**Background**

We survey vineyards for growers and build our own field equipment. Crews now walk the alleys carrying cameras, positioning equipment and samples. We need a battery-powered, four-wheeled field robot that drives itself along the alleys, logs data and carries the load.

**Goals**

- Build four robots a year.
- Carry 20 kg, including a 400 × 300 mm crate, at 1 m/s.
- Work loaded on slopes up to 10° in any direction, and hold there with the power off.
- Cross 50 mm ridges, also from a standstill.
- Turn from one alley into the next, 3.6 m centre to centre, in one forward half circle.
- Work for two hours on a charge.
- Carry two satellite antennas (155 mm across, 5/8-11 thread underneath) at least 750 mm apart fore and aft, with open sky above.
- Carry two forward-looking cameras (175 and 90 mm wide, 1/4-20 thread underneath) between 0.8 and 1.2 m above the ground.
- Let a crew move sensors without making new parts, change any wheel with hand tools, and buy tyres in the nearest town.

**Constraints**

- Length up to 1.8 m and height up to 1.4 m. Width up to 1.5 m running straight and 1.8 m at full steering lock.
- Mass up to 65 kg without payload.
- When running straight, a space 600 mm wide and 500 mm high must stay free between the left and right wheels, for cover crop.
- Supply 25.6 V nominal, at most 560 W in continuous work.
- An emergency stop must cut motor power and stop the robot within 1 m from full speed on level ground.
- Use is in dry weather, on dusty, uneven soil.

# The design

## What a loaded slope asks

My first mass figure is 50 kg. The pieces and wire add up to about 58 kg, so I size for 58.2 + 20 = 78.2 kg, or 767 N.

- **Climbing 10°:** 767 × sin 10° = 133 N. At a 335 mm wheel radius, shared by two driven wheels, that is 22 N·m each.
- **Turning:** a 1.8 m radius needs 35° at the inner front wheel and 21° at the outer.
- **Side knock:** I allow 160 N at one rear tyre.

## Choosing how it drives, steers and stands

| Choice | Option | At the brief's limits | Result |
|---|---|---|---|
| Running gear | Rear wheels driven, front wheels steered | 22 N·m a driven wheel | Kept |
| | Four driven wheels, skid steering | Scrub up to 0.8 × 767 × 0.88 / 2 = 270 N·m, or about 43 N·m at each of four wheels | Twice as many drives, torn soil |
| | Driven rear, front castors | Across 10° with the load far forward, 133 N acts about 340 mm ahead of the rear axle: a steady 14 N·m up on one wheel and down on the other | Any wheel slip becomes a heading error |
| Rear wheel support | Leg on each side | 80 N × 350 mm a leg, less 541 N × 15 mm from the wheel's tilt: 19 MPa | Kept |
| | One leg | 160 N × 685 mm: 103 MPa in the same plate | Too flexible |
| Steering | Screw and lever on each fork | 0.13 N·m at the screw for 20 N·m at the fork | Kept |
| | One motor and a tie rod | One linkage cannot give both wheels the right angle at every radius | Tyres scrub |
| | Gearmotor on the steerer | 20 N·m gearbox where the angle sensor belongs | Wheel shocks reach its teeth |

## A high frame with movable sensors

The frame is 25 mm T-slot profile, so brackets and sensors slide and clamp anywhere along it. Each side has two 945 mm rails, 90 mm apart, with the fork head and steering slide between them. Two 1,175 mm cross rails join the sides at a 1,060 mm track. The wheelbase is 880 mm.

A central spine carries two 395 mm masts. The antennas sit on top, 865 mm apart. The tray hangs between the spine and the right side, with its floor 695 mm above ground.

## Rear wheels that drop out

Each wheel has a live C45 axle in two self-aligning 2203 bearings. These accept the tilt of the legs as they sway. The legs are 8 × 100 mm plates, closed into a portal by a milled bridge under the rails. Dowels and diamond pins set their alignment.

The gearmotor gives 0.48 N·m × 100 × 0.65 = 31 N·m, taken as 30 rated, with a 35 N·m peak. The peak puts 65 MPa of shear in the axle's 14 mm end, before the keyway's effect. The gearmotor floats on the axle and carries no wheel load. Its torque arm works at 56 mm, so the rubber bush takes 35 / 0.056 = 625 N.

A 0.3 N·m spring brake on the motor gives 30 N·m at the wheel.

## Steering against a 40 mm offset

Bicycle forks put the front axle 40 mm ahead of the pivot. Facing 10° downhill, with the payload at the tray's front outer corner, the right front tyre carries about 260 N. At a friction of 0.8 its side force asks 260 × 0.8 × 0.04 = 8.3 N·m. The drive is rated at 10 N·m, with a 20 N·m peak.

A 105 mm lever and 285 mm link turn the fork 45° each way over 148 mm of nut travel. At the worst lock the effective arm is only 54 mm, so 20 N·m needs 368 N at the nut. The 2 mm lead ball screw then takes 0.13 N·m from a 0.2 N·m gearmotor. At 1,700 rpm the fork turns at about 30°/s.

A 608 bearing and the nut locate the screw. A rigid coupling would make the motor shaft a third support, so an Oldham coupling takes the offset. The screw does not lock itself; the motor must hold the angle, and with the power cut only friction does. Whether that keeps the front wheels straight through a stop has to be worked out; if not, each screw needs a brake, which isn't in the model yet.

## Making four a year

No piece that we make needs a die or mould of its own.

| Pieces | Material | Process and what it asks |
|---|---|---|
| Rails, bearers, spine, riser, masts, posts | 6063-T6 profile | Sawn square; drilled or end-tapped where needed |
| Legs, leg spacers, links, joining plates and strips | 6061-T6 | Laser-cut flat outlines; dowel and bush holes reamed |
| Leg bridges; head, motor, end and nut blocks; steering levers | 6061-T6 | Milled; related faces or seats cut in one setting |
| Guide beds, sensor posts, torque arms | 6061-T6 flat bar | Sawn and drilled; arms bored |
| Rear hubs, bearing housings, axle and steerer caps, magnet carriers | 6061-T6 | Turned; bearing seat and circlip groove in one chucking |
| Axles, sleeves, link posts | C45 | Turned, zinc plated |
| Panels, lids, shelf, tray, covers, sensor brackets and stand, sensor plates, bearing retainers | 5052-H32 | Laser-cut, folded where needed |
| Limit flags | S235 | Laser-cut, plated; steel trips the inductive switches |
| Box floors | Plywood | Laser-cut, varnished |
| Battery pads | EPDM | Cut from sheet |
| Tray hooks | PETG | Printed on their side, so load runs along the layers |
| Circuit boards | FR4 | Etched and assembled |

Tyres, rims, spokes, forks, headsets and front hubs are bicycle parts. Gearmotors, screws, guides, bearings, batteries, computer and sensors are also bought.

## Power, stopping and cables

Two 12.8 V, 20 Ah batteries in series hold 512 Wh. Each side box has a battery and a drive board. The right box adds the power board; the left adds the computer and receivers.

The stop button opens two motor relays in series and a separate relay in the brake feed. Without that third relay, a coasting motor could keep the brakes released. Braking resistors take the energy that the batteries refuse.

Drive cables climb the legs, steering cables follow the side rails, and sensor cables follow the masts and spine. The loom between the boxes has a slack loop down to about 565 mm above ground.

## Assembly and field service

1. Square the frame, then fit head blocks, forks and front wheels.
2. Build each steering slide on the bench. Tighten its bed with the nut at the front stop, which aligns the end block with the guide.
3. Fit the leg bridges and legs, lift in the rear wheels with their bearings, and add the gearmotors.
4. Add spine, tray, masts and boxes, then wiring and lids.

A front wheel comes out by its quick-release skewer. For a rear wheel, remove the cover, gearmotor and housing screws; wheel, axle and housings then drop from the open slots.

## Check against the brief

The changes that the 50 mm ridge requires before release are not yet in the model: it still has the gearmotors with a 35 N·m peak and the axle ends and torque arms sized for them, and it lacks a way to keep the front wheels from lifting.

- **Four a year:** met without dedicated tooling.
- **20 kg and crate:** room met with the crate's long side fore and aft. The tray is 597 mm long inside, and the right box and the spine's hooks leave about 380 mm of width above it. Floor sag under load is to be tested.
- **1 m/s:** met except on loaded descents, 0.5 rev/s × 2.10 m = 1.05 m/s. There a stop within 1 m, which the brief asks only on the level, needs 0.7 m/s, a miss that stays open: stronger brakes have to be worked out, or the buyer asked.
- **Climbing 10°:** met on firm soil. Rated torque leaves 46 N for rolling resistance, 6% of the weight. Softer soil is to be tested, and the stronger gearmotors' rated torque set by the result.
- **Holding 10°:** brakes met, 30 against 22 N·m. Facing downhill with the load forward, the rear tyres need a friction of 0.37; loose soil is to be tested, and if they slide there the front wheels need brakes too.
- **Across 10°:** met, tipping starts near 30° with the load at the tray's outer edge.
- **50 mm ridge:** missed from rest with both loaded rear wheels against it. The edge bears 176 mm ahead of the axle, which raises each wheel's load from 269 N to 269 × 880 / (880 − 176) = 336 N. Each needs 336 N × 0.176 m = 59 N·m and has 35. Before release both gearmotors must give at least 75 N·m at peak without losing speed, about a quarter above 59 for a load that lies farther back or to the right; the axle ends, torque arms, motor current and a way to keep the front wheels from lifting, even on the level, have to be worked out for that. Until then it must take them one at a time or with a run-up, to be tested. Whatever the torque, a start from rest needs a tyre friction of 176 / (335 − 50) = 0.62 at the edge, to be tried on dusty ridges.
- **Alley turn:** met, 35° needed and 45° available.
- **Two hours:** to be tested. The batteries allow an average of 256 W; computer, receivers and brakes use about 60 W. The full 546 W would empty the batteries in 56 minutes, so a loaded route's average has to be worked out, and the batteries enlarged if it is above 256 W.
- **Antennas and cameras:** met, 865 mm apart with nothing above them; camera centres at 0.94 and 1.00 m.
- **Moving sensors, changing wheels, local tyres:** met by slots, hand-tool joints and 54-559 bicycle tyres.
- **Size:** met, 1.55 m long, 1.33 m wide and 1.27 m high; at most 1.63 m wide at lock.
- **65 kg:** met by the 58 kg estimate; weigh the first robot.
- **Free space:** met, about 565 mm under the loom and more than 700 mm between the wheel drives.
- **Supply:** 25.6 V met, 560 W not yet shown. Wheel motors take 410 W, steering 61 W and the rest about 75 W: 546 W at 25.6 V. That is only 14 W under the limit and partly estimated, so the draw has to be measured and the drive boards' continuous current set by it. Short peaks are higher.
- **Emergency stop:** met by calculation, about 0.5 m on the level including brake delay. Loaded down 10° it could take about 2 m if gear friction gives no help, so this needs a test. The drive boards must therefore be programmed to hold loaded descents to 0.7 m/s, which cuts this to about 2 × (0.7 / 1.05)² = 0.9 m and costs time downhill.
- **Dry weather and dust:** dry use met. The boxes have open cable windows, so dust is to be tested and rain is excluded. The model has no seals round the cables yet; they must be designed together with the boxes' cooling.

The open legs also have a price: a 160 N side knock sways them about 2 mm at the axle, and the frame's own give adds to that. There is no suspension beyond the tyres and the frame's twist.

design.py (build123d, millimetres) builds the pieces and their assembly, and ends with product, the parts list, where each made piece names the folder of its shop programs. Part 1 of 5:

FILE: design.py
"""Four-wheeled vineyard research robot. It faces -y, its left is +x, and the origin lies on the ground between the rear wheels."""

from collections import defaultdict, namedtuple
from contextlib import contextmanager
from math import asin, atan2, cos, degrees, hypot, radians, sin, sqrt, tan

from build123d import *


X, Y, Z = Vector(1, 0, 0), Vector(0, 1, 0), Vector(0, 0, 1)
BOTH = (-1, 1)
SIDES = {"right": -1, "left": 1}
ON = (Align.CENTER, Align.CENTER, Align.MIN)
UNDER = (Align.CENTER, Align.CENTER, Align.MAX)
PITCH = {3: 0.5, 4: 0.7, 5: 0.8, 6: 1, 8: 1.25}
CLEAR = {3: 3.4, 4: 4.5, 5: 5.5, 6: 6.6, 8: 9}
LEAD_IN = 0.5

# One row of a piece's hole table: mouth, direction, drill size and depth, then thread, countersink and counterbore.
Drilling = namedtuple("Drilling", "at along d depth tap tap_depth sink recess recess_depth", defaults=(0, 0, 0, 0, 0))


def tapped(at, along, size, depth, through=False):
    return Drilling(at, along, round(size - PITCH[size], 1), depth if through else depth + 3 * PITCH[size], size, depth)


def stepped(start, *steps, lead=LEAD_IN):
    """A turned contour as (diameter, z), from steps of (diameter, end). Its outer corners are chamfered; a negative lead is for a bore."""
    points = []
    for k, (d, end) in enumerate(steps):
        first, last = (not 0 <= j < len(steps) or (d - steps[j][0]) / lead > 2 for j in (k - 1, k + 1))
        points += [(d - 2 * lead, start), (d, start + abs(lead))] if first else [(d, start)]
        points += [(d, end - abs(lead)), (d - 2 * lead, end)] if last else [(d, end)]
        start = end
    return points


def corners(width, length):
    return [(a * width / 2, b * length / 2) for a in BOTH for b in BOTH]


def polar(radius, angle, z=0):
    return Vector(radius * cos(radians(angle)), radius * sin(radians(angle)), z)


# ---- Main sizes
TRACK = 1060
WHEEL_R = 335
PIVOT_Y = -840
RAKE = 40
STEER_RANGE = 45  # each way from straight ahead
STEERED = {"right": 5, "left": 3}

# ---- Frame: 25 series T-slot profile, slot 6.5 for M6
BAR = 25
HALF = BAR / 2
BAR_CORNER, BAR_CORE = 1.5, 5
SLOT, SLOT_LIP, SLOT_ROOM, SLOT_DEPTH, SLOT_FLOOR = 6.5, 2.2, 14.4, 8, 6
SLOT_NUT_L, SLOT_NUT_END, SLOT_NUT_T, SLOT_NUT_RIB, SLOT_NUT_BALL = 17, 6, 5, 0.9, 3
RAIL_GAUGE = 90
MODULE_W = RAIL_GAUGE + BAR
RAIL_LOW = 735
RAIL_Z, RAIL_TOP = RAIL_LOW + HALF, RAIL_LOW + BAR
DECK = RAIL_TOP + BAR
SPINE_TOP = DECK + BAR
SIDE_RAIL_L, CROSS_RAIL_L = 945, TRACK + MODULE_W
FRONT_CROSS_Y, REAR_CROSS_Y, BEARER_Y = -780, 62.5, -290
SPINE_L, SPINE_FRONT = 990, -765
RISER_L, RISER_FRONT = 105, -815
MAST_L, MAST_Y = 395, {"front": -595, "rear": 175}
MAST_TOP = SPINE_TOP + MAST_L
STUB_L, STUB_Y = 52, -333
BRACKET_T, BRACKET_W = 3, 22
BRACKETS = {"Corner bracket": (24, HALF), "Mast gusset": (50, 32)}  # leg, and screw from the corner
WASHER = (6.4, 17, 3)  # DIN 6340: it spans the slot and bears on the profile's solid corners
CROSSINGS = [s * TRACK / 2 + k * RAIL_GAUGE / 2 for s in BOTH for k in BOTH]
CROSS_RAIL_HOLES = [Drilling((0, HALF, CROSS_RAIL_L / 2 + x), -Y, CLEAR[6], BAR + 1) for x in CROSSINGS]
SPINE_HOLES = [Drilling((0, HALF, y - SPINE_FRONT), -Y, CLEAR[6], BAR + 1) for y in MAST_Y.values()]
JOINT_T = 4
JOINT_HOLES = [(y, z) for y in (65, 90) for z in (1.5 * BAR, 2.5 * BAR)] + [(15, 1.5 * BAR)]
JOINT_SPARE_HOLES = [(y, 2.5 * BAR) for y in (15, 40)]
STRIP_L, STRIP_X = 140, 260
STRIP_HOLES = [k * BAR for k in range(-2, 3)]

# ---- Wheels: ISO 5775 seat 559, 32 spokes laced three-cross
SEAT_R, RIM_R, RIM_INNER_R, RIM_W, RIM_BED, RIM_WELL_R = 279.5, 285.5, 264, 26, 2, 277
BED_R = RIM_INNER_R + RIM_BED
RIM_OUTLINE = [(RIM_INNER_R, 4.5), (267.5, 9.5), (274, RIM_W / 2), (RIM_R, RIM_W / 2), (RIM_R, 11.2), (SEAT_R, 11.2), (SEAT_R, 8), (RIM_WELL_R, 5)]
RIM_HOLLOW = [(BED_R, 4.3), (268.6, 8.3), (274.4, 11.4), (278, 11.4), (278, 8.6), (275.5, 5.6)]
TYRE_W, TREAD_DEPTH, CASING = 54, 1.5, 2.5
TREAD_BLOCKS, TREAD_GAP, TREAD_GROOVES = 100, 3.5, (-42, -14, 14, 42)
RIM_TAPE_T, TUBE_T = 0.5, 1
VALVE_ANGLE, VALVE_D, VALVE_L = 39.375, 8, 32
SPOKES, SPOKE_D, SPOKE_BEND_R, SPOKE_HEAD, SPOKE_THREAD = 32, 2, 2.5, (4, 1.2), 10
SPOKE_PITCH = 0.454  # 56 threads an inch
SPOKE_SWEEP = 3 * 720 / SPOKES
SPOKE_CIRCLE, SPOKE_HOLE = 60, 2.6
EYE_SINK = 0.5  # on both faces of a flange: the head seats in one, and the elbow starts in the other
EYE_MOUTH = SPOKE_HOLE + 2 * EYE_SINK
NIPPLE_D, NIPPLE_L, NIPPLE_HEAD, NIPPLE_HOLE, NIPPLE_ACCESS = 4, 12, 6.5, 4.3, 8
SPOKE_OVER, NIPPLE_THREAD = 1.3, 8  # a spoke ends in its nipple's head with 3 of thread left for tension and truing
HUB_FLANGE_D, HUB_FLANGE_IN, HUB_FLANGE_OUT, HUB_BARREL, HUB_END = 68, 26.5, 29.5, 34, 36


def spoke_line(kind):
    """Bend angle and straight length to the rim's bed, for a spoke that leaves on the inner or the outer face of its flange."""
    reach = (polar(BED_R, SPOKE_SWEEP) - polar(SPOKE_CIRCLE / 2, 0)).length - SPOKE_BEND_R
    rise = EYE_SINK + (HUB_FLANGE_IN if kind == "Inner" else -HUB_FLANGE_OUT)
    span = hypot(reach, rise)
    return degrees(atan2(reach, rise) + asin(SPOKE_BEND_R / span)), sqrt(span**2 - SPOKE_BEND_R**2)


def laced():
    """For each spoke: its kind, the plane of its head, where it meets the rim's bed, and its direction there."""
    for k in range(SPOKES):
        side, lead = BOTH[k % 2], BOTH[k // 2 % 2]
        kind = "Outer" if lead > 0 else "Inner"
        bed = polar(BED_R, k * 360 / SPOKES)
        eye = polar(SPOKE_CIRCLE / 2, k * 360 / SPOKES + lead * SPOKE_SWEEP)
        head = Plane(eye + Z * side * (HUB_FLANGE_IN if lead > 0 else HUB_FLANGE_OUT), x_dir=bed - eye, z_dir=Z * side * lead)
        angle = radians(spoke_line(kind)[0])
        yield kind, head, bed, head.x_dir * sin(angle) + head.z_dir * cos(angle)


LACING = list(laced())
RIM_HOLES = [
    *[Drilling(bed + way * 15, -way, NIPPLE_ACCESS, 7) for _, _, bed, way in LACING],
    *[Drilling(bed - way * 3, way, NIPPLE_HOLE, 5) for _, _, bed, way in LACING],
    Drilling(polar(RIM_INNER_R - 1, VALVE_ANGLE), polar(1, VALVE_ANGLE), VALVE_D + 0.5, 16),
]
EYE_LEAN, EYE_SHIFT = 8, 0.2  # the inner countersinks lean past the other flange, and are set in to seat evenly
EYES = [(BOTH[k % 2], Vector(head.origin.X, head.origin.Y).normalized()) for k, (_, head, _, _) in enumerate(LACING)]  # flange, and the way out from the axis
HUB_EYES = [
    *[Drilling(out * SPOKE_CIRCLE / 2 + Z * k * HUB_FLANGE_OUT, -Z * k, SPOKE_HOLE, 4, sink=EYE_MOUTH) for k, out in EYES],
    *[Drilling(out * (SPOKE_CIRCLE / 2 - EYE_SHIFT) + Z * k * HUB_FLANGE_IN, Z * k * cos(radians(EYE_LEAN)) - out * sin(radians(EYE_LEAN)), SPOKE_D, 1, sink=EYE_MOUTH) for k, out in EYES],
]

# ---- Front hub: 100 over the caps, 9 mm axle ends, 5 mm skewer
HUB_HALF, HUB_SHOULDER, SKEWER_FACE = 50, 28, 19
FRONT_HUB = stepped(-HUB_END, (38, -HUB_FLANGE_OUT), (HUB_FLANGE_D, -HUB_FLANGE_IN), (HUB_BARREL, HUB_FLANGE_IN), (HUB_FLANGE_D, HUB_FLANGE_OUT), (38, HUB_END))
FRONT_HUB_BORE = stepped(-HUB_END, (10.1, -HUB_SHOULDER), (20, HUB_SHOULDER), (10.1, HUB_END), lead=-LEAD_IN)  # its two bearings are left out
FRONT_AXLE = stepped(-54, (9, -HUB_HALF), (22, -HUB_END - 0.1), (10, HUB_END + 0.1), (22, HUB_HALF), (9, 54), lead=0.3)
FRONT_AXLE_BORE = [(5.2, -54), (5.2, 54)]

# ---- Rear drive; z runs along the axle from the wheel's middle, the gearmotor at its low end
# Wheel, axle and both housings are one unit, which drops out of the legs' slots once the gearmotor is pulled off.
# The bearings align themselves as the legs sway, and the gearmotor floats on the axle, held by a torque arm.
BEARINGS = {"2203": (17, 22.5, 40, 16), "608": (8, 12.5, 22, 7)}  # bore, over the inner ring, outside, width
AXLE_BEARING_W = BEARINGS["2203"][3]
LEG_W, LEG_T = 100, 8
LEG_LOW, LEG_SLOT, LEG_FLARE = 290, 30, 4
SPACER_T = 6
DRIVE_FACE, IDLER_FACE = -MODULE_W / 2 - SPACER_T, MODULE_W / 2
LEG_SCREWS = [(y, RAIL_Z) for y in (-38, 0, 38)]
LEG_TIES, LEG_TIE_SPAN, LEG_TIE_HOLE = (440, 580, 710), 14, 6
# A bridge under both side rails closes the two legs of a wheel into a portal, and its dowels keep them in line.
BRIDGE_L, BRIDGE_H, BRIDGE_WEB, BRIDGE_CHEEK, BRIDGE_FILLET = 76, 50, 8, 10, 4
BRIDGE_W, BRIDGE_X, BRIDGE_LOW = IDLER_FACE - DRIVE_FACE, (IDLER_FACE + DRIVE_FACE) / 2, RAIL_LOW - BRIDGE_H
CHEEKS = [(DRIVE_FACE, X), (IDLER_FACE, -X)]  # face, and the way into it
CHEEK_SPAN = 60
CHEEK_SCREWS = [(k * CHEEK_SPAN / 2, RAIL_Z - row * BAR) for k in BOTH for row in (1, 2)]
LEG_DOWEL_D, LEG_DOWEL_L, LEG_DOWEL_OUT = 6, 16, LEG_T - 1
DIAMOND_D, DIAMOND_LAND, DIAMOND_W = LEG_DOWEL_D - 0.02, 1.5, 4  # the rear dowel of each pair is a diamond pin, which only sets the leg plumb
LEG_DOWELS = [(k * CHEEK_SPAN / 2, RAIL_Z - 1.5 * BAR) for k in BOTH]
LEG_DOWEL_HOLES = [Drilling((y, z, LEG_T), -Z, LEG_DOWEL_D + 0.02, LEG_T + 3) for y, z in LEG_DOWELS]
BRIDGE_GRIP, BRIDGE_SCREWS = BRIDGE_WEB - 1, corners(RAIL_GAUGE, 36)
BRIDGE_HOLES = [Drilling((x, y, 0), Z, CLEAR[6], BRIDGE_H, recess=11, recess_depth=BRIDGE_H - BRIDGE_GRIP) for x, y in BRIDGE_SCREWS]
CHEEK_HOLES = [
    *[tapped((face, y, z - BRIDGE_LOW), way, 6, BRIDGE_CHEEK + 2, through=True) for face, way in CHEEKS for y, z in CHEEK_SCREWS],
    Drilling((DRIVE_FACE, 0, LEG_TIES[-1] - BRIDGE_LOW), X, LEG_TIE_SPAN + LEG_TIE_HOLE, BRIDGE_CHEEK + 1),  # room for the top cable tie
]
CHEEK_DOWEL_HOLES = [Drilling((face, y, z - BRIDGE_LOW), way, LEG_DOWEL_D - 0.02, BRIDGE_CHEEK + 3) for face, way in CHEEKS for y, z in LEG_DOWELS]
LEG_SPARE_SCREWS = [(y, 565) for y in (-12, 12)]
HOUSING_D, HOUSING_T, HOUSING_SQUARE, HOUSING_L, HOUSING_SHOULDER, HOUSING_SPIGOT = 80, 12, 48, 24.7, 3, 3
CIRCLIP_D, CIRCLIP_T, CIRCLIP_GROOVE = 42.5, 1.75, 1.85  # DIN 472 for a bore of 40
CIRCLIP_Z = HOUSING_SHOULDER + AXLE_BEARING_W
HOUSING = stepped(-HOUSING_SPIGOT, (LEG_SLOT - 0.25, 0), (HOUSING_D, HOUSING_T), (52, HOUSING_L))
HOUSING_BORE = stepped(-HOUSING_SPIGOT, (24, HOUSING_SHOULDER - 1), (34, HOUSING_SHOULDER), (BEARINGS["2203"][2], HOUSING_L), lead=-LEAD_IN)  # seat H7
HOUSING_HOLES = [tapped((x, y, 0), Z, 6, HOUSING_T, through=True) for x, y in corners(HOUSING_SQUARE, HOUSING_SQUARE)]
DISC_FACE, DISC_D, DISC_CIRCLE, DISC_T, DISC_BOSS = -HUB_FLANGE_OUT, 54, 44, 5, 12  # six-bolt hub face, M5 on 44
DISC_BOLTS = [polar(DISC_CIRCLE / 2, 30 + 60 * k, DISC_FACE) for k in range(6)]
REAR_HUB_END, HUB_SEAT = 31, 22
REAR_HUB = stepped(DISC_FACE, (HUB_FLANGE_D, -HUB_FLANGE_IN), (DISC_D, DISC_FACE + DISC_BOSS), (HUB_BARREL, HUB_FLANGE_IN), (HUB_FLANGE_D, HUB_FLANGE_OUT), (38, REAR_HUB_END))
REAR_HUB_BORE = stepped(DISC_FACE, (HUB_SEAT, REAR_HUB_END), lead=-LEAD_IN)
REAR_HUB_HOLES = HUB_EYES + [tapped(p, Z, 5, DISC_BOSS, through=True) for p in DISC_BOLTS]
GEAR_W, GEAR_DEPTH, GEAR_GAP, GEAR_CIRCLE, PLANETARY_D = 60, 72, 5, 44, 56
MOTOR_AXIS, MOTOR_D, ARMATURE_D, BRAKE_D = 30, 76, 54, 46
GEAR_END, MOTOR_END, BRAKE_END, ENCODER_END = 62, 172, 197, 209  # from the axle
GEAR_FACE, GEAR_OUT = DRIVE_FACE - LEG_T - GEAR_GAP, GEAR_GAP + GEAR_DEPTH
RELEASE_AT, RELEASE_L, RELEASE_THROW = 188, 50, 30  # the brake's hand lever, reached from above
RELEASE_SWITCH = (14, 29, 18)  # housing of the switch that the lever's cam opens: length, top above the brake's axis, width
AXLE_SEAT, AXLE_SCREW_SEAT = 39, 45  # in the gearbox's hollow shaft
AXLE_LOW, AXLE_HIGH = DRIVE_FACE + CIRCLIP_Z, IDLER_FACE - CIRCLIP_Z
JOURNAL_D, JOURNAL_L = 17.005, AXLE_BEARING_W - 0.5  # k5
DRIVE_AXLE = stepped(
    GEAR_FACE - AXLE_SEAT + 1, (13.97, AXLE_LOW - JOURNAL_L), (JOURNAL_D, AXLE_LOW), (HUB_SEAT, DISC_FACE - DISC_T),
    (DISC_D, DISC_FACE), (HUB_SEAT - 0.03, AXLE_HIGH), (JOURNAL_D, AXLE_HIGH + JOURNAL_L),
)
AXLE_FLANGE_HOLES = [Drilling(p, -Z, CLEAR[5], DISC_T + 1) for p in DISC_BOLTS]
AXLE_END_HOLES = [tapped((0, 0, DRIVE_AXLE[0][1]), Z, 5, 12), tapped((0, 0, DRIVE_AXLE[-1][1]), -Z, 5, 12)]
AXLE_SLEEVE = stepped(GEAR_FACE, (22, AXLE_LOW - AXLE_BEARING_W), lead=0.3)  # the centre screw clamps the drive bearing through it
AXLE_SLEEVE_BORE = stepped(GEAR_FACE, (14.1, AXLE_LOW - AXLE_BEARING_W), lead=-0.3)
END_CAP_T = 5
END_CAP = stepped(0, (21, 1.5), (23, END_CAP_T), lead=0.4)  # it clamps the idler bearing and shields it
END_CAP_BORE = [(CLEAR[5], 0), (CLEAR[5], END_CAP_T)]
Key = namedtuple("Key", "w length z floor roof")  # DIN 6885 A; floor and roof of the keyways from the axis
GEAR_KEY = Key(5, 32, GEAR_FACE - 18, 4, 9.3)
KEY_GRIP = 0.03  # keyway P9
ARM_L, ARM_H, ARM_T, ARM_HEEL, ARM_BACK, ARM_RECESS = 78, 25, 15, 14, 36, 5.5  # the torque arm's eye lies behind and above the axle
ARM_UP = (GEAR_W + ARM_H) / 2
ARM_SCREWS = (-20, 20)
ARM_HOLES = [Drilling((ARM_BACK + x, ARM_H / 2, ARM_T / 2), -Y, CLEAR[5], ARM_H, recess=10, recess_depth=ARM_RECESS) for x in ARM_SCREWS]
ARM_EYE, ARM_TUBE = 18, (8.1, 12, ARM_T + 2 * GEAR_GAP)
SHEET_T, FOLD_R = 1.5, 3
PLATE_T, PLATE_FOLD_R = 3, 4
COVER_H, COVER_T, COVER_LOW = 100, 2, 293
COVER_FOLD = [(-24, 54), (-GEAR_OUT - COVER_T / 2, 54), (-GEAR_OUT - COVER_T / 2, -199), (-14, -238), (-14, -265)]
COVER_SCREWS = [(0, WHEEL_R + k * GEAR_CIRCLE / 2) for k in BOTH]
COVER_HOLES = [Drilling((-GEAR_OUT, y, z - COVER_LOW), -X, CLEAR[5], COVER_T + 1) for y, z in [*COVER_SCREWS, (30, 315)]]

# ---- Fork: 1 1/8 inch threadless steerer, crown race seat 30
CROWN_LOW, CROWN_D, CROWN_SEAT, STEERER_TOP, STEERER_D = 695, 34, 730.5, 807, 28.6
STEERER = stepped(CROWN_LOW, (CROWN_D, CROWN_SEAT), (30.04, 736), (STEERER_D - 0.05, STEERER_TOP), lead=0.4)
STEERER_BORE = [(23.6, CROWN_LOW), (23.6, 765), (25.4, 775), (25.4, STEERER_TOP)]  # butted at the crown
STEERER_HOLES = [Drilling((0, -CROWN_D / 2, 710), Y, 6, CROWN_D + 1)]
BLADE_D, BLADE_WALL, BLADE_ROOT, BLADE_DROOP, SHOULDER_R = 25, 1.5, 721, 30, 62
BLADE_LEAN, RAKE_R, BLADE_TAIL = 12, 200, 20
DROPOUT_T, DROPOUT_R, DROPOUT_NECK, DROPOUT_SLOT = 5, 13, 24, 9.2
LIP_H, LIP_LOW = 1.5, 5  # lips under the skewer's faces keep the wheel in when it is slack
BLADE_X = HUB_HALF + DROPOUT_T / 2
BLADE_SLANT = (BLADE_X - SHOULDER_R * (1 - sin(radians(BLADE_DROOP)))) / cos(radians(BLADE_DROOP))
SHOULDER_Z = BLADE_ROOT - BLADE_SLANT * sin(radians(BLADE_DROOP)) - SHOULDER_R * cos(radians(BLADE_DROOP))
RAKE_TANGENT = RAKE_R * tan(radians(BLADE_LEAN / 2))
BLADE_STRAIGHT = SHOULDER_Z - WHEEL_R - RAKE / tan(radians(BLADE_LEAN)) - RAKE_TANGENT
TIP_TOP = RAKE / sin(radians(BLADE_LEAN)) - RAKE_TANGENT - BLADE_TAIL
BLADE_TIP = [(11, DROPOUT_NECK - 4), (15, DROPOUT_NECK), (BLADE_D, TIP_TOP)]
BLADE_TIP_BORE = [(0, DROPOUT_NECK - 4), (0, DROPOUT_NECK + 2), (12, DROPOUT_NECK + 2), (BLADE_D - 2 * BLADE_WALL, TIP_TOP)]
BOSS_Z = 590
BRAKE_BOSS = [(11, -1.4), (11, 14), (8, 14), (8, 29.6), (7.2, 30)]

# ---- Headset, ZS44 with 30.15 x 41 x 6.5 cartridges, 36 x 45 degrees; z runs outward from the head block's face
HEAD_L, HEAD_BORE = 56, 43.95
RAIL_FRONT = PIVOT_Y - HEAD_L / 2
TONGUE_W = RAIL_GAUGE - BAR - 0.4
HEAD_SCREWS, HEAD_RECESS = corners(RAIL_GAUGE, 32), 6.5
HEAD_HOLES = [Drilling((x, y, BAR), -Z, CLEAR[6], BAR, recess=11, recess_depth=HEAD_RECESS) for x, y in HEAD_SCREWS]
HEAD_FACE_HOLES = [tapped((k * 33, -HEAD_L / 2, 14), Y, 4, 8) for k in BOTH]
CUP = stepped(-10, (44, 0), (48, 1.5), lead=0.4)
CUP_BORE = [(37, -10), (37, -5.5), (41.1, -3.45), (41.1, 1.5)]
CARTRIDGE_OUTER = [(34, -5), (38, -5), (41, -3.5), (41, 1.5), (38, 1.5), (38, -0.8), (34, -2.8)]
CARTRIDGE_INNER = [(30.15, -5), (33.4, -5), (33.4, -3), (37.4, -1), (37.4, 1.5), (33.05, 1.5), (30.15, -0.5)]
CROWN_RACE, CROWN_RACE_BORE = [(30.875, 0), (33.775, 2), (42, 2), (42, 4.5)], [(30, 0), (30, 4), (31, 4.5)]
WEDGE_RING = [(28.7, -0.5), (30.15, -0.5), (33.775, 2), (33.775, 2.5), (28.7, 2.5)]
HEADSET_COVER, HEADSET_COVER_BORE = [(47, 2), (47, 4.4), (45, 5)], [(43, 2), (42, 2.5), (28.7, 2.5), (28.7, 5)]
LEVER_LOW, LEVER_T, LEVER_R, LEVER_TIP = DECK + 5, 20, 105, 12
LEVER_TOP = LEVER_LOW + LEVER_T
LEVER_W, LEVER_TIP_W, LEVER_HEEL, LEVER_SLIT, PINCH_X = 40, 22, 29, 2, -21
PINCH_Z = (5, 15)
LEVER_PIN_HOLE = tapped((LEVER_R, 0, LEVER_T), -Z, 6, LEVER_T, through=True)
PINCH_HOLES = [h for z in PINCH_Z for h in (Drilling((PINCH_X, -LEVER_W / 2, z), Y, CLEAR[5], LEVER_W / 2 - 1), tapped((PINCH_X, LEVER_W / 2, z), -Y, 5, LEVER_W / 2 - 1, through=True))]
DOWEL_D, DOWEL_L, NOTCH_W = 4, 12, 4.1  # a dowel in the lever clocks steerer and cap by their notches
DOWEL_HOLE = Drilling((0, LEVER_W / 2, LEVER_T / 2), -Y, DOWEL_D - 0.02, DOWEL_L)
NOTCH_END = LEVER_W / 2 - DOWEL_L - 0.5
CAP_D, CAP_H, CAP_SEAT, CAP_RECESS, CAP_SPIGOT, CAP_NOTCH = 32, 9, 1, 11, 14, 6.5
TOP_CAP = stepped(-CAP_SPIGOT, (STEERER_BORE[-1][0] - 0.2, -2), (STEERER_D - 0.2, 0), (CAP_D, CAP_H))
TOP_CAP_BORE = [(CLEAR[6], -CAP_SPIGOT), (CLEAR[6], CAP_SEAT), (CAP_RECESS, CAP_SEAT), (CAP_RECESS, CAP_H)]
MAGNET_D, MAGNET_T = 10, 2.5  # a solid disc: 68 to 50 mT at the angle sensor's chip, 3 to 4 above it
CARRIER_T = 5  # the magnet's carrier comes off for the headset's bolt, and its uneven screws let it back one way only
MAGNET_CARRIER = stepped(-1.5, (CAP_RECESS - 0.1, 0), (CAP_D, CARRIER_T), lead=0.3)
MAGNET_POCKET = [(0, -1.5), (0, CARRIER_T - MAGNET_T), (MAGNET_D + 0.1, CARRIER_T - MAGNET_T), (MAGNET_D + 0.1, CARRIER_T)]
CARRIER_SCREWS = [polar(11, a) for a in (195, 345)]
CARRIER_HOLES = [Drilling(p + Z * CARRIER_T, -Z, CLEAR[3], CARRIER_T + 1, sink=6.75) for p in CARRIER_SCREWS]
TOP_CAP_HOLES = [tapped(p + Z * CAP_H, -Z, 3, 6) for p in CARRIER_SCREWS]
SENSOR_POST_W, SENSOR_POST_T, SENSOR_POST_H = 50, 10, 92
SENSOR_POST_X = MODULE_W / 2 + SENSOR_POST_T / 2
SENSOR_POST_SCREWS = (-16, 16)
SENSOR_POST_HOLES = [
    *[Drilling((SENSOR_POST_T / 2, y, HALF), -X, CLEAR[6], SENSOR_POST_T + 1) for y in SENSOR_POST_SCREWS],
    *[Drilling((SENSOR_POST_T / 2, 0, z), -X, 4, SENSOR_POST_T + 1) for z in (48, 61, 74)],
    *[tapped((0, y, SENSOR_POST_H), -Z, 4, 10) for y in SENSOR_POST_SCREWS],
]
SENSOR_D, SENSOR_H, SENSOR_EARS, SENSOR_NOSE = 38, 20, 48, 20
SENSOR_PLATE_HOLES = [tapped((k * SENSOR_EARS / 2, 0, PLATE_T), -Z, 3, PLATE_T, through=True) for k in BOTH]

# ---- Steering slide; the blocks' z counts from the top of the side rails
SCREW_Z, SCREW_D, SCREW_LEAD = 778, 10, 2
NUT_Y, MOTOR_BLOCK_Y, END_BLOCK_Y = -575, -360, -695
BLOCK_T, BLOCK_H, BLOCK_RECESS = 15, 40, 6.5
BED_W, BED_T, BED_L = 50, 8, MOTOR_BLOCK_Y - END_BLOCK_Y + BLOCK_T
BED_TOP, BED_Y = RAIL_LOW + BED_T, (MOTOR_BLOCK_Y + END_BLOCK_Y) / 2
BLOCK_AXIS, BLOCK_LOW = SCREW_Z - RAIL_TOP, BED_TOP - RAIL_TOP
BED_SCREWS = corners(36, BED_L - BLOCK_T)
BLOCK_HOLES = [Drilling((k * RAIL_GAUGE / 2, 0, BLOCK_H), -Z, CLEAR[6], BLOCK_H, recess=11, recess_depth=BLOCK_RECESS) for k in BOTH]
BLOCK_FOOT_HOLES = [tapped((x, 0, BLOCK_LOW), Z, 5, 11) for x, y in BED_SCREWS if y > 0]
STEER_W, STEER_SQUARE, STEER_PILOT, STEER_SHAFT_L = 42, 28, 20, 30
STEER_GEAR_END, STEER_MOTOR_END, STEER_CAP_END = 66, 135, 147  # below the screw's axis
STEER_AXIS_Y = MOTOR_BLOCK_Y + (BLOCK_T + STEER_W) / 2 + 1
MOTOR_FACE_HOLES = [Drilling((x, -BLOCK_T / 2, BLOCK_AXIS + z), Y, CLEAR[4], BLOCK_T + 1, sink=9) for x, z in corners(STEER_SQUARE, STEER_SQUARE)]
RETAINER_SPAN, THRUST_CLEAR = 34, 18
END_FACE_HOLES = [tapped((k * RETAINER_SPAN / 2, -BLOCK_T / 2, BLOCK_AXIS), Y, 4, BLOCK_T, through=True) for k in BOTH]
THRUST_SPACER, SCREW_TAIL = (8.1, 12, 4), 16
# An Oldham coupling: its disc slides on the crossed tenons of two clamp hubs, so the gearmotor only turns the screw, and the 608 is its one fixed point.
COUPLING_D, COUPLING_L, COUPLING_Y = 25, 28, -383
COUPLING_BORE, COUPLING_HUB_L, COUPLING_SLIT = 8, 8, 1
COUPLING_EYE, COUPLING_FLOAT = 14, 0.4  # room round the shafts' ends, and between the disc and each hub
COUPLING_DISC_T = COUPLING_L - 2 * (COUPLING_HUB_L + COUPLING_FLOAT)
TENON_W, TENON_H, TENON_ANGLE = 6, 4.5, 45  # the disc is sold snug on its tenons, with no backlash
COUPLING_SCREW = Vector(3.2, 8, COUPLING_HUB_L / 2)  # the clamp screw's seat
COUPLING_THREAD = tapped((-COUPLING_SLIT / 2, COUPLING_SCREW.Y, COUPLING_SCREW.Z), -X, 3, 10.5, through=True)
GUIDE_L, GUIDE_Y, GUIDE_H, GUIDE_SEAT, CARRIAGE_L, CARRIAGE_SQUARE = 212, -565, 13, 3.5, 45.4, 20  # size 12 miniature rail
GUIDE_SCREWS = [-100, -50, 50, 100]
STOP_SLEEVE = (6.4, 13, 8)  # end stops keep the carriage on its rail, 9 beyond full lock
END_STOPS = [GUIDE_Y + k * (GUIDE_L + STOP_SLEEVE[1] + 1) / 2 for k in BOTH]
CARRIAGE_W, CARRIAGE_SEAT = 27, 32.4
FLAG_T, FLAG_W = 2, 14  # a steel tongue under the nut block trips the limit switches
NUT_BLOCK_W, NUT_BLOCK_L, NUT_BLOCK_REAR, NUT_BLOCK_LOW, NUT_BLOCK_H = 32, 56, 38, BED_TOP + GUIDE_H + FLAG_T, 36
NUT_AXIS, NUT_RECESS = SCREW_Z - NUT_BLOCK_LOW, 6
NUT_D, NUT_L, NUT_FLANGE_D, NUT_FLATS, NUT_FLANGE_T, NUT_CIRCLE = 18, 23, 35, 22, 5, 27  # ball nut 10 x 2
NUT_SCREWS = [polar(NUT_CIRCLE / 2, a) for a in (30, 150, 210, 330)]
NUT_BLOCK_HOLES = [Drilling((x, y, NUT_BLOCK_H), -Z, CLEAR[3], NUT_BLOCK_H, recess=6, recess_depth=NUT_RECESS) for x, y in corners(CARRIAGE_SQUARE, CARRIAGE_SQUARE)]
NUT_FACE_HOLES = [
    Drilling((0, NUT_BLOCK_REAR, NUT_AXIS), -Y, NUT_D, NUT_L + 1),
    Drilling((0, NUT_BLOCK_REAR - NUT_BLOCK_L, NUT_AXIS), Y, SCREW_D + 1, NUT_BLOCK_L - NUT_L),
    *[tapped((p.Y, NUT_BLOCK_REAR, NUT_AXIS + p.X), -Y, 4, 9) for p in NUT_SCREWS],
    tapped((0, 0, NUT_BLOCK_H), -Z, 8, 14, through=True),
]
POST_H, POST_STUD = LEVER_TOP - NUT_BLOCK_LOW - NUT_BLOCK_H, 10
LINK_POST = stepped(-POST_STUD, (8, -2), (6.4, 0), (22, POST_H), lead=0.7)
LINK_POST_FLATS = 19
PIN_THREAD_L, PIN_NECK_D, PIN_NECK_L = 11, 4.6, 2.6  # the shoulder screws' M6 ends are those of ISO 7379
LINK_POST_HOLES = [Drilling((0, 0, POST_H), -Z, 5, PIN_THREAD_L + 3, tap=6, tap_depth=PIN_THREAD_L + 1.5)]  # for a bottoming tap: the drill stops short of the stud's neck
LINK_L, LINK_W, LINK_T, LINK_EYE = hypot(LEVER_R, NUT_Y - PIVOT_Y), 25, 4, 10
BUSH_BORE, BUSH_L, BUSH_FLANGE, BUSH_T = 8, 5.5, 15, 1
LOCKS = [PIVOT_Y + arm.Y + sqrt(LINK_L**2 - arm.X**2) for arm in (polar(LEVER_R, k * STEER_RANGE) for k in BOTH)]
LIMIT, LIMIT_X, LIMIT_SEAT, LIMIT_SCREWS = (10, 26, GUIDE_H - 1), 20, 8, (-1, 8)  # two proximity switches look up at the flag across 1 mm
LIMIT_SPOT, OVERRUN = -9, 3  # the flag's edge reaches a switch's sensing spot this far beyond full lock
LIMIT_Y = [round(y + k * (OVERRUN + FLAG_W / 2) - LIMIT_SPOT, 1) for k, y in zip(BOTH, LOCKS)]
BED_HOLES = [
    *[Drilling((x, y, BED_T), -Z, CLEAR[5], BED_T + 1) for x, y in BED_SCREWS],
    *[tapped((0, GUIDE_Y - BED_Y + y, BED_T), -Z, 3, BED_T, through=True) for y in GUIDE_SCREWS],
    *[tapped((0, y - BED_Y, BED_T), -Z, 6, BED_T, through=True) for y in END_STOPS],
    *[tapped((LIMIT_X, y - BED_Y + v, BED_T), -Z, 3, BED_T, through=True) for y in LIMIT_Y for v in LIMIT_SCREWS],
]

# ---- Boxes; x counts from the wheel's plane
BOX_W, BOX_L, BOX_H, BOX_Y = 230, 600, 216, 20
BOX_REAR = BOX_Y + BOX_L / 2
PANEL_T, LID_T = 1.2, 1
PANEL_WASHER = (6.4, 18, 1.6)  # ISO 7093
FLOOR_WASHER = (6.4, 25, 1.5)  # a screw at 2 N m presses the plywood with under 4 MPa
FLOOR_T, FLOOR_LEDGE = 9, 25
FLOOR = DECK + FLOOR_T
FLOOR_SCREWS = {BEARER_Y: RAIL_GAUGE, REAR_CROSS_Y: 40}  # span of each pair
POST_SPAN_X, POST_SPAN_Y = BOX_W - BAR - 2 * PANEL_T, BOX_L - BAR - 2 * PANEL_T
BOX_POSTS = [(x, BOX_Y + y) for x, y in corners(POST_SPAN_X, POST_SPAN_Y)]
PANEL_SCREWS, HALF_PANEL_SCREWS, HALF_PANEL_LOW = (35, 185), (135, 185), 112
NOTCH, WINDOW, FRONT_NOTCH = (145, 0, 125, 62), (124, 43, 108, 54), (0, 0, 120, 90)  # middle along the panel and up it, then width and height
BATTERY, BATTERY_Y, POLE, PAD_T = (181, 77, 160), -210, (70, 22, 4), 2
STRAP_W, STRAP_T, STRAP_Y = 25, 1.5, BATTERY_Y - 6
STRAP_REACH = FLOOR_T + PAD_T + BATTERY[2]
GROMMET_Y, GROMMET_HOLE = -140, 30
BOARD_T, BOARD_CORNER, BOARD_LIFT, BOARD_INSET = 1.6, 3, 6, 5
DRIVE_BOARD, DRIVE_BOARD_Y = (150, 100), -60
LEG_PINS = ["BRAKE_FEED", "BRAKE", "+5V", "GND", "DRIVE_A", "DRIVE_B", "LOOP_IN", "LOOP_MID"]
RESISTOR_PINS = ["DUMP", "VM", "LOOP_MID", "LOOP_OUT"]
STEERING_PINS = ["+5V", "GND", "STEER_A", "STEER_B", "+5V", "GND", "ANGLE", "+5V", "GND", "LIMIT1", "+5V", "GND", "LIMIT2"]
POWER_BOARD, POWER_BOARD_Y = (150, 100), 235
COMPUTER, COMPUTER_AT = (100, 140, 45), (58, 208)
RECEIVER, RECEIVER_AT = (60, 50, 26), [(70, 25), (70, 98)]
EAR, EAR_T = 6, 2
COMPUTER_SCREWS = corners(COMPUTER[0] - 20, COMPUTER[1] + 2 * EAR)
RECEIVER_SCREWS = [(k * (RECEIVER[0] / 2 + EAR), 0) for k in BOTH]
FUSE_BLOCK, FUSE_BLOCK_AT, FUSE_BLOCK_TABS = (30, 16, 22), (78, -140), 16
FUSE_BLOCK_SCREWS = [(k * (FUSE_BLOCK[0] / 2 + EAR), 0) for k in BOTH]
RESISTOR, RESISTOR_Z = (90, 30, 14), 160  # the braking resistor lies inside the rear panel, which spreads its heat
RESISTOR_SCREWS = [(k * (RESISTOR[0] / 2 + EAR), 0) for k in BOTH]
TRIM_T, TRIM_LIP = 1, 3  # edging where cables cross a panel's cut edge
CHARGE_Z, START_X, SOCKET_HOLE = 110, 45, 16.2  # charging socket and start button
START_DEPTH, START_TRAVEL = 33, 2.5


def board_screws(size):
    return [(a * (size[0] / 2 - BOARD_INSET), b * (size[1] / 2 - BOARD_INSET)) for a in (-1, 0, 1) for b in BOTH]


FLOOR_PILOTS = [
    Drilling((x + u, y + v, FLOOR_T), -Z, 2, FLOOR_T + 1)
    for (x, y), screws in [((0, DRIVE_BOARD_Y), board_screws(DRIVE_BOARD)), ((0, POWER_BOARD_Y), board_screws(POWER_BOARD)), (COMPUTER_AT, COMPUTER_SCREWS), (FUSE_BLOCK_AT, FUSE_BLOCK_SCREWS), *[(p, RECEIVER_SCREWS) for p in RECEIVER_AT]]
    for u, v in screws
]

# ---- Shelf with stop button, main switch and fuse; x and y count from the middle between its posts
SHELF_Y, SHELF_POST_L = MOTOR_BLOCK_Y + BLOCK_T / 2 + HALF, 145
SHELF_LOW = RAIL_TOP + SHELF_POST_L
SHELF, SHELF_MIDDLE = (144, 118), (12, -2)
STOP_W, STOP_BASE_H, STOP_H, STOP_WALL, STOP_HEAD_D, STOP_TOP = 68, 42, 70, 2.5, 32, 109
STOP_HOLES = [tapped((k * 20, k * 25, PLATE_T), -Z, 4, PLATE_T, through=True) for k in BOTH]
STOP_LEAD_Z, STOP_LEAD_HOLE = 13, 7
TOGGLE_Z, TOGGLE_THROW = 8, 24
SWITCH_AT, FUSE_AT, PANEL_BUSH = (5, -47), (70, -10), 12

# ---- Tray
TRAY_W, TRAY_L, TRAY_LOW, TRAY_Y = 442, 600, 695, -255
TRAY_SIDE_H, TRAY_END_H, TRAY_RELIEF = 63, 52, 6
HOOK_T, HOOK_W, HOOK_Y, HOOK_BOLT_Z = 6, 20, (-535, -410, 25), 730
TRAY_X = -HALF - HOOK_T - TRAY_W / 2
TRAY_STAND_OFF = TRAY_X - TRAY_W / 2 + TRACK / 2 - MODULE_W / 2
TRAY_SCREW_Y = (-500, -255, -85)
TRAY_VENTS = {-1: [(y, 712) for y in (-405, -360, -315)], 1: [(y, 746) for y in (-505, -465, -430, -380, -345, -60, -20)]}
TRAY_HOLES = [
    *[Drilling((k * TRAY_W / 2, y - TRAY_Y, z - TRAY_LOW), -X * k, 9, 3) for k in BOTH for y, z in TRAY_VENTS[k]],
    *[Drilling((-TRAY_W / 2, y - TRAY_Y, RAIL_Z - TRAY_LOW), X, CLEAR[6], 3) for y in TRAY_SCREW_Y],
    *[Drilling((TRAY_W / 2, y - TRAY_Y, HOOK_BOLT_Z - TRAY_LOW), -X, CLEAR[5], 3) for y in HOOK_Y],
]

# ---- Sensors; a bracket's x runs out from the profile's face, its y up
ANTENNA_D, ANTENNA_H, ANTENNA_RIM, ANTENNA_OUT, ANTENNA_THREAD = 155, 64, 37, 35, 15.875  # 5/8-11 UNC
ANTENNA_SOCKET = (42, 0, 14)
ANTENNA_SEAM, DUST_CAP_AT = 3, (58, 18, -18)
GASKET_SQUEEZE = 0.3  # on each face
ANTENNA_BRACKET_W, ANTENNA_BRACKET_T, ANTENNA_SCREWS, ANTENNA_BOLT_L = 30, 5, (-24, -46), 22.2
ANTENNA_FOLD = [(ANTENNA_BRACKET_T / 2, -58), (ANTENNA_BRACKET_T / 2, -ANTENNA_BRACKET_T / 2), (ANTENNA_OUT + 17, -ANTENNA_BRACKET_T / 2)]
ANTENNA_FOLD_R = 7.5
ANTENNA_HOLES = [*[Drilling((0, y, ANTENNA_BRACKET_W / 2), X, CLEAR[6], ANTENNA_BRACKET_T + 1) for y in ANTENNA_SCREWS], Drilling((ANTENNA_OUT, 0, ANTENNA_BRACKET_W / 2), -Y, 16.5, ANTENNA_BRACKET_T + 1)]
CAMERA_LOW, CAMERA_RISE, CAMERA_BRACKET_W, CAMERA_SHELF, CAMERA_OVERHANG = 920, 68, 100, 36, 22
CAMERA_THREAD, CAMERA_X, CAMERA_OUT, CAMERA_SCREWS = 6.35, 38, 21, (18, 50)  # 1/4-20 UNC
CAMERA_SCREW_L = 9.5
CAMERA_FOLD = [(CAMERA_SHELF, PLATE_T / 2), (PLATE_T / 2, PLATE_T / 2), (PLATE_T / 2, CAMERA_RISE - PLATE_T / 2), (CAMERA_SHELF, CAMERA_RISE - PLATE_T / 2)]
CAMERA_EDGE = CAMERA_BRACKET_W - CAMERA_OVERHANG
CAMERA_HOLES = [
    *[Drilling((0, y, CAMERA_EDGE), X, CLEAR[6], PLATE_T + 1) for y in CAMERA_SCREWS],
    *[Drilling((CAMERA_OUT, y, CAMERA_EDGE - CAMERA_X), -Y, CLEAR[6], PLATE_T + 1) for y in (PLATE_T, CAMERA_RISE)],
]
STEREO, DEPTH_CAMERA = (175, 33, 30), (90, 25, 25)
IMU_Y, IMU, IMU_STAND_H, IMU_STAND_L, IMU_EARS = -412, (24, 36, 10), 55, 56, 44
IMU_FOLD = [(-HALF, PLATE_T / 2), (18, PLATE_T / 2), (18, IMU_STAND_H - PLATE_T / 2), (-24, IMU_STAND_H - PLATE_T / 2)]
IMU_FOOT_SCREWS = (-10, 10)
IMU_HOLES = [
    *[Drilling((0, y, IMU_STAND_L / 2 + z), -Y, CLEAR[6], PLATE_T + 1) for y in (PLATE_T, IMU_STAND_H) for z in IMU_FOOT_SCREWS],
    *[Drilling((0, IMU_STAND_H, (IMU_STAND_L + k * IMU_EARS) / 2), -Y, CLEAR[3], PLATE_T + 1) for k in BOTH],
]
PUCK_Y, PUCK_D, PUCK_H = -205, 45, 18
ROUTER, ROUTER_Z = (18, 57, 57), 1020
BAND_Z, BAND_W, TAPE_T, LEG_LOOM = (490, 560, 630), 48, 0.5, 7.5
RAIL_TAPE_X, RAIL_TAPE_W, RAIL_TAPE_T = -133, 24, 0.3
TIE_MOUNT = (19, 4.5)

# ======== Sketches and features that pieces share


def half_section(outside, bore=None):
    """Half the section of a round piece, from its contours; without a bore it is solid."""
    inside = [(0, outside[0][1]), (0, outside[-1][1])] if bore is None else bore
    with BuildSketch(Plane.XZ) as section:
        Polygon(*[(d / 2, z) for d, z in outside + inside[::-1]], align=None)
    return section.sketch


def drill(holes):
    """Cuts a hole table into the piece that is being built."""
    for h in holes:
        mouth = [(h.sink, 0), (h.d, (h.sink - h.d) / 2)] if h.sink else [(h.d, 0)]
        if h.tap or h.recess:
            wide, deep = h.tap or h.recess, h.tap_depth or h.recess_depth
            mouth = [(wide, 0), (wide, deep), (h.d, deep)]
        contour = list(dict.fromkeys([(0, 0), *mouth, (h.d, h.depth), (0, h.depth + 0.3 * h.d)]))
        revolve(Plane(h.at, z_dir=h.along) * half_section(contour, []), Axis(h.at, h.along), mode=Mode.SUBTRACT)


def both_halves(half):
    return half + [(r, -a) for r, a in reversed(half)]


def fold_section(line, thickness, radius=FOLD_R):
    """The section of a folded strip, from the corners of its middle line."""
    with BuildSketch() as section:
        with BuildLine():
            FilletPolyline(*line, radius=radius + thickness / 2)
        trace(line_width=thickness)
    return section.sketch


def profile_section(cells=1):
    """T-slot profile, one or two cells high."""
    lip, floor = HALF - SLOT_LIP, HALF - SLOT_DEPTH
    slot = both_halves([(HALF, SLOT / 2), (lip, SLOT / 2), (lip, SLOT_ROOM / 2), (floor + (SLOT_ROOM - SLOT_FLOOR) / 2, SLOT_ROOM / 2), (floor, SLOT_FLOOR / 2)])
    middles = [(k - (cells - 1) / 2) * BAR for k in range(cells)]
    with BuildSketch() as section:
        RectangleRounded(BAR, BAR * cells, BAR_CORNER)
        with Locations(*[Location((0, y), a) for y in middles for a in (0, 180)], Location((0, middles[-1]), 90), Location((0, middles[0]), -90)):
            Polygon(*slot, align=None, mode=Mode.SUBTRACT)
        with Locations(*[(0, y) for y in middles]):
            Circle(BAR_CORE / 2, mode=Mode.SUBTRACT)
        if cells > 1:
            Polygon(*both_halves([(10.3, 3.2), (7.8, 3.2), (3, 8), (-3, 8), (-7.8, 3.2), (-10.3, 3.2)]), align=None, mode=Mode.SUBTRACT)
    return section.sketch


def end_threads(length, ends):
    return [Drilling((0, 0, length if k > 0 else 0), -Z * k, BAR_CORE, 18, 6, 15) for k in ends]


def profile_bar(length, cells=1, ends=(), holes=()):
    with BuildPart() as bar:
        extrude(profile_section(cells), length)
        drill([*end_threads(length, ends), *holes])
    return bar.part


def turned(outside, bore=None, holes=()):
    with BuildPart() as piece:
        revolve(half_section(outside, bore), Axis.Z)
        drill(holes)
    return piece.part


def ring(bore, outside, length):
    with BuildPart() as piece:
        Cylinder(outside / 2, length, align=ON)
        Hole(bore / 2)
    return piece.part


def folded(line, thickness, width, holes, radius=FOLD_R):
    with BuildPart() as piece:
        extrude(fold_section(line, thickness, radius), width, dir=Z)
        drill(holes)
    return piece.part


def band(width, length, height, thickness):
    """A strap closed round a rectangle."""
    with BuildPart() as piece:
        with BuildSketch():
            RectangleRounded(width + 2 * thickness, length + 2 * thickness, 1.5 * thickness)
            Rectangle(width, length, mode=Mode.SUBTRACT)
        extrude(amount=height / 2, both=True)
    return piece.part


# ======== Frame


def make_side_rail():
    return profile_bar(SIDE_RAIL_L)


def make_cross_rail():
    return profile_bar(CROSS_RAIL_L, holes=CROSS_RAIL_HOLES)


def make_box_bearer():
    return profile_bar(MODULE_W)


def make_spine():
    return profile_bar(SPINE_L, holes=SPINE_HOLES)


def make_riser():
    return profile_bar(RISER_L, cells=2)


def make_mast():
    return profile_bar(MAST_L, ends=(-1,))


def make_stub_post():
    return profile_bar(STUB_L)


def make_shelf_post():
    return profile_bar(SHELF_POST_L, ends=(1,))


def make_box_post():
    return profile_bar(BOX_H, ends=BOTH)


def make_joining_plate():
    with BuildPart() as plate:
        with BuildSketch():
            RectangleRounded(RISER_L, 3 * BAR, 2, align=Align.MIN)
            with Locations(*JOINT_HOLES, *JOINT_SPARE_HOLES):
                Circle(CLEAR[6] / 2, mode=Mode.SUBTRACT)
        extrude(amount=JOINT_T)
    return plate.part


def make_joining_strip():
    with BuildPart() as strip:
        with BuildSketch():
            RectangleRounded(STRIP_L, BAR, 2)
            with Locations(*[(x, 0) for x in STRIP_HOLES]):
                Circle(CLEAR[6] / 2, mode=Mode.SUBTRACT)
        extrude(amount=JOINT_T)
    return strip.part


def make_bracket(kind):
    leg, screw = BRACKETS[kind]
    with BuildPart() as bracket:
        with BuildSketch(Plane.XZ):
            Polygon((0, 0), (leg, 0), (leg, BRACKET_T + 1), (BRACKET_T + 1, leg), (0, leg), align=None)
        extrude(amount=BRACKET_W / 2, both=True)
        with Locations((BRACKET_T, 0, BRACKET_T)):
            Box(leg, BRACKET_W - 5, leg, align=(Align.MIN, Align.CENTER, Align.MIN), mode=Mode.SUBTRACT)
        drill([Drilling((screw, 0, 0), Z, CLEAR[6], BRACKET_T + 1), Drilling((0, 0, screw), X, CLEAR[6], BRACKET_T + 1)])
    return bracket.part


# ======== Wheels


def make_rim():
    with BuildPart() as rim:
        with BuildSketch(Plane.XZ):
            Polygon(*both_halves(RIM_OUTLINE), align=None)
            Polygon(*both_halves(RIM_HOLLOW), align=None, mode=Mode.SUBTRACT)
        revolve(axis=Axis.Z)  # the sleeved joint opposite the valve is left out
        for d, depth in sorted({(h.d, h.depth) for h in RIM_HOLES}):
            with Locations(*[Plane(h.at, z_dir=h.along) for h in RIM_HOLES if h.d == d]):
                Cylinder(d / 2, depth, align=ON, mode=Mode.SUBTRACT)
    return rim.part


def make_spoke(kind):
    """The cone under its head meets the mouth of the eye at z = 0."""
    angle, length = spoke_line(kind)
    cone = [(d, (SPOKE_HOLE - d) / 2 + EYE_SINK) for d in (SPOKE_HEAD[0], SPOKE_D / 2)]
    with BuildPart() as wire:
        with BuildLine(Plane.XZ):
            neck = Line((0, 0), (0, HUB_FLANGE_OUT - HUB_FLANGE_IN - EYE_SINK))
            elbow = JernArc(neck @ 1, neck % 1, SPOKE_BEND_R, -angle)
            Line(elbow @ 1, elbow @ 1 + (elbow % 1) * (length + SPOKE_OVER))
        with BuildSketch():
            Circle(SPOKE_D / 2)
        sweep()
        revolve(half_section([(SPOKE_HEAD[0], -SPOKE_HEAD[1]), *cone]), Axis.Z)
    return wire.part


def make_nipple():
    """The cone under its head meets the edge of the rim's hole at z = 0."""
    neck, brim = (NIPPLE_D - NIPPLE_HOLE) / 2, (NIPPLE_HEAD - NIPPLE_HOLE) / 2
    bore = [(SPOKE_D + 0.3, 2 - NIPPLE_L), (SPOKE_D + 0.3, 2 - NIPPLE_THREAD), (SPOKE_D, 2 - NIPPLE_THREAD), (SPOKE_D, 2)]
    return turned([(NIPPLE_D, 2 - NIPPLE_L), (NIPPLE_D, neck), (NIPPLE_HEAD, brim), (NIPPLE_HEAD, 2)], bore)


def well(lift):
    """Half the outline of the rim's well, that much above it."""
    return [(r + lift, a) for r, a in RIM_OUTLINE[-2:]]


def make_rim_tape():
    with BuildPart() as tape:
        with BuildSketch(Plane.XZ):
            Polygon(*both_halves(well(0)), *both_halves(well(RIM_TAPE_T))[::-1], align=None)
        revolve(axis=Axis.Z)
        drill(RIM_HOLES[-1:])
    return tape.part


def casing_section(inset, floor=()):
    """The tyre's section, that much inside its tread; the tube's goes on down to a floor in the rim's well."""
    radius, middle, bead = TYRE_W / 2 - inset, WHEEL_R - TYRE_W / 2, 11.2 - max(inset - TREAD_DEPTH, 0)
    flank = (middle - radius * cos(radians(42)), radius * sin(radians(42)))
    with BuildSketch(Plane.XZ) as section:
        with BuildLine():
            Polyline(*both_halves([flank, (RIM_R + 0.3, bead), (floor[0][0] if floor else SEAT_R, bead), *floor]))
            ThreePointArc(flank, (middle + radius, 0), (flank[0], -flank[1]))
        make_face()
    return section.sketch


def make_tyre():
    middle = WHEEL_R - TYRE_W / 2
    with BuildPart() as sipe:
        with BuildSketch(Plane.XZ):
            with Locations((middle + 9, 0)):
                Rectangle(TYRE_W, TYRE_W + 2, align=(Align.MIN, Align.CENTER))
            with Locations((middle, 0)):
                Circle(TYRE_W / 2 - TREAD_DEPTH + 0.3, mode=Mode.SUBTRACT)
                Rectangle(4 * TYRE_W, TYRE_W * sin(radians(TREAD_GROOVES[2])), mode=Mode.SUBTRACT)  # the middle rib runs on
        extrude(amount=TREAD_GAP)
    with BuildPart() as tyre:
        revolve(casing_section(0), Axis.Z)
        revolve(casing_section(TREAD_DEPTH + CASING), Axis.Z, mode=Mode.SUBTRACT)
        with BuildSketch(Plane.XZ):
            with Locations(*[Location(X * middle + polar(TYRE_W / 2, a), a) for a in TREAD_GROOVES]):
                Rectangle(2 * TREAD_DEPTH, 2.5)
        revolve(axis=Axis.Z, mode=Mode.SUBTRACT)
        with PolarLocations(0, TREAD_BLOCKS, start_angle=2):
            add(sipe.part, mode=Mode.SUBTRACT)
    return tyre.part


def make_inner_tube():
    root = polar(RIM_WELL_R + RIM_TAPE_T + TUBE_T / 2, VALVE_ANGLE)
    with BuildPart() as tube:
        revolve(casing_section(TREAD_DEPTH + CASING, well(RIM_TAPE_T)), Axis.Z)
        with Locations(Plane(root, z_dir=-root)):
            Cylinder(VALVE_D / 2, VALVE_L, align=ON)
            Cylinder(1.5, 2 * VALVE_L, mode=Mode.SUBTRACT)
        revolve(casing_section(TREAD_DEPTH + CASING + TUBE_T, [(r, a - TUBE_T / 2) for r, a in well(RIM_TAPE_T + TUBE_T)]), Axis.Z, mode=Mode.SUBTRACT)
    return tube.part


def make_front_hub():
    return turned(FRONT_HUB, FRONT_HUB_BORE, HUB_EYES)


def make_front_axle():
    return turned(FRONT_AXLE, FRONT_AXLE_BORE)


def make_skewer():
    # Rod and cam lever are one piece, shut past centre
    face = HUB_HALF + DROPOUT_T
    with BuildPart() as skewer:
        revolve(half_section([(13, -face - 18), (16, -face - 15), (16, -face - 5), (SKEWER_FACE, -face - 3), (SKEWER_FACE, -face), (5, -face), (5, face + 12)]), Axis.Z)
        with BuildSketch(Plane.XZ):
            SlotArc(Edge.make_three_point_arc((4, -face - 12), (34, -face - 16), (62, -face - 6)), 5)
        extrude(amount=5.5, both=True)
    return skewer.part


def make_skewer_nut():
    return turned([(SKEWER_FACE, 0), (SKEWER_FACE, 6), (12, 15)], [(5, 0), (5, 15)])


# ======== Rear drive


def make_rear_hub():
    return turned(REAR_HUB, REAR_HUB_BORE, REAR_HUB_HOLES)


def make_drive_axle():
    with BuildPart() as axle:
        revolve(half_section(DRIVE_AXLE), Axis.Z)
        with BuildSketch(Plane.YZ.offset(GEAR_KEY.floor)):
            with Locations((0, GEAR_KEY.z)):
                SlotOverall(GEAR_KEY.length, GEAR_KEY.w - KEY_GRIP, rotation=90)
        extrude(amount=GEAR_KEY.w, mode=Mode.SUBTRACT)
        drill(AXLE_END_HOLES + AXLE_FLANGE_HOLES)
    return axle.part


def make_axle_sleeve():
    return turned(AXLE_SLEEVE, AXLE_SLEEVE_BORE)


def make_gear_key():
    with BuildPart() as key:
        with BuildSketch():
            SlotOverall(GEAR_KEY.length, GEAR_KEY.w)
        extrude(amount=GEAR_KEY.w)
    return key.part


def make_bearing_housing():
    with BuildPart() as housing:
        revolve(half_section(HOUSING, HOUSING_BORE), Axis.Z)
        with Locations((0, 0, CIRCLIP_Z)):
            Cylinder(CIRCLIP_D / 2, CIRCLIP_GROOVE, align=ON, mode=Mode.SUBTRACT)
        drill(HOUSING_HOLES)
    return housing.part


def make_circlip():
    eyes = [polar(CIRCLIP_D / 2 - 3.2, k * 20 - 90) for k in BOTH]
    with BuildPart() as clip:
        with BuildSketch():
            Circle(CIRCLIP_D / 2)
            with Locations((0, -0.8)):
                Circle(CIRCLIP_D / 2 - 3.1, mode=Mode.SUBTRACT)
            with Locations(*eyes):
                Circle(2.8)
                Circle(1.25, mode=Mode.SUBTRACT)
            Rectangle(7, CIRCLIP_D, align=(Align.CENTER, Align.MAX), mode=Mode.SUBTRACT)
        extrude(amount=CIRCLIP_T)
    return clip.part


def make_axle_end_cap():
    return turned(END_CAP, END_CAP_BORE)


def make_torque_arm():
    with BuildPart() as arm:
        with Locations((ARM_L / 2 - ARM_HEEL, 0)):
            Box(ARM_L, ARM_H, ARM_T, align=ON)
        Hole(ARM_EYE / 2)
        chamfer(arm.edges().filter_by(GeomType.CIRCLE).sort_by(Axis.Z)[-1], LEAD_IN)
        drill(ARM_HOLES)
    return arm.part


def leg_plate(more_holes):
    with BuildPart() as leg:
        with BuildSketch():
            with Locations((0, LEG_LOW)):
                RectangleRounded(LEG_W, RAIL_TOP - LEG_LOW, 3, align=(Align.CENTER, Align.MIN))
                Trapezoid(LEG_SLOT + 2 * LEG_FLARE, 2 * LEG_FLARE, 45, align=(Align.CENTER, Align.MIN), mode=Mode.SUBTRACT)
                SlotCenterToCenter(2 * (WHEEL_R - LEG_LOW), LEG_SLOT, rotation=90, mode=Mode.SUBTRACT)
            with Locations((0, WHEEL_R)), GridLocations(HOUSING_SQUARE, HOUSING_SQUARE, 2, 2):
                Circle(CLEAR[6] / 2, mode=Mode.SUBTRACT)
            for d, places in [(CLEAR[6], LEG_SCREWS + CHEEK_SCREWS), *more_holes]:
                with Locations(*places):
                    Circle(d / 2, mode=Mode.SUBTRACT)
        extrude(amount=LEG_T)
        drill(LEG_DOWEL_HOLES)
    return leg.part


def make_drive_leg():
    return leg_plate([(CLEAR[8], [(ARM_BACK, WHEEL_R + ARM_UP)]), (LEG_TIE_HOLE, [(k * LEG_TIE_SPAN / 2, z) for k in BOTH for z in LEG_TIES])])


def make_idler_leg():
    return leg_plate([(CLEAR[6], LEG_SPARE_SCREWS)])


def make_leg_spacer():
    with BuildPart() as spacer:
        with BuildSketch():
            with Locations((0, RAIL_TOP)):
                RectangleRounded(LEG_W, BAR - 0.5, 3, align=(Align.CENTER, Align.MAX))
            with Locations(*LEG_SCREWS):
                Circle(CLEAR[6] / 2, mode=Mode.SUBTRACT)
        extrude(amount=SPACER_T)
    return spacer.part
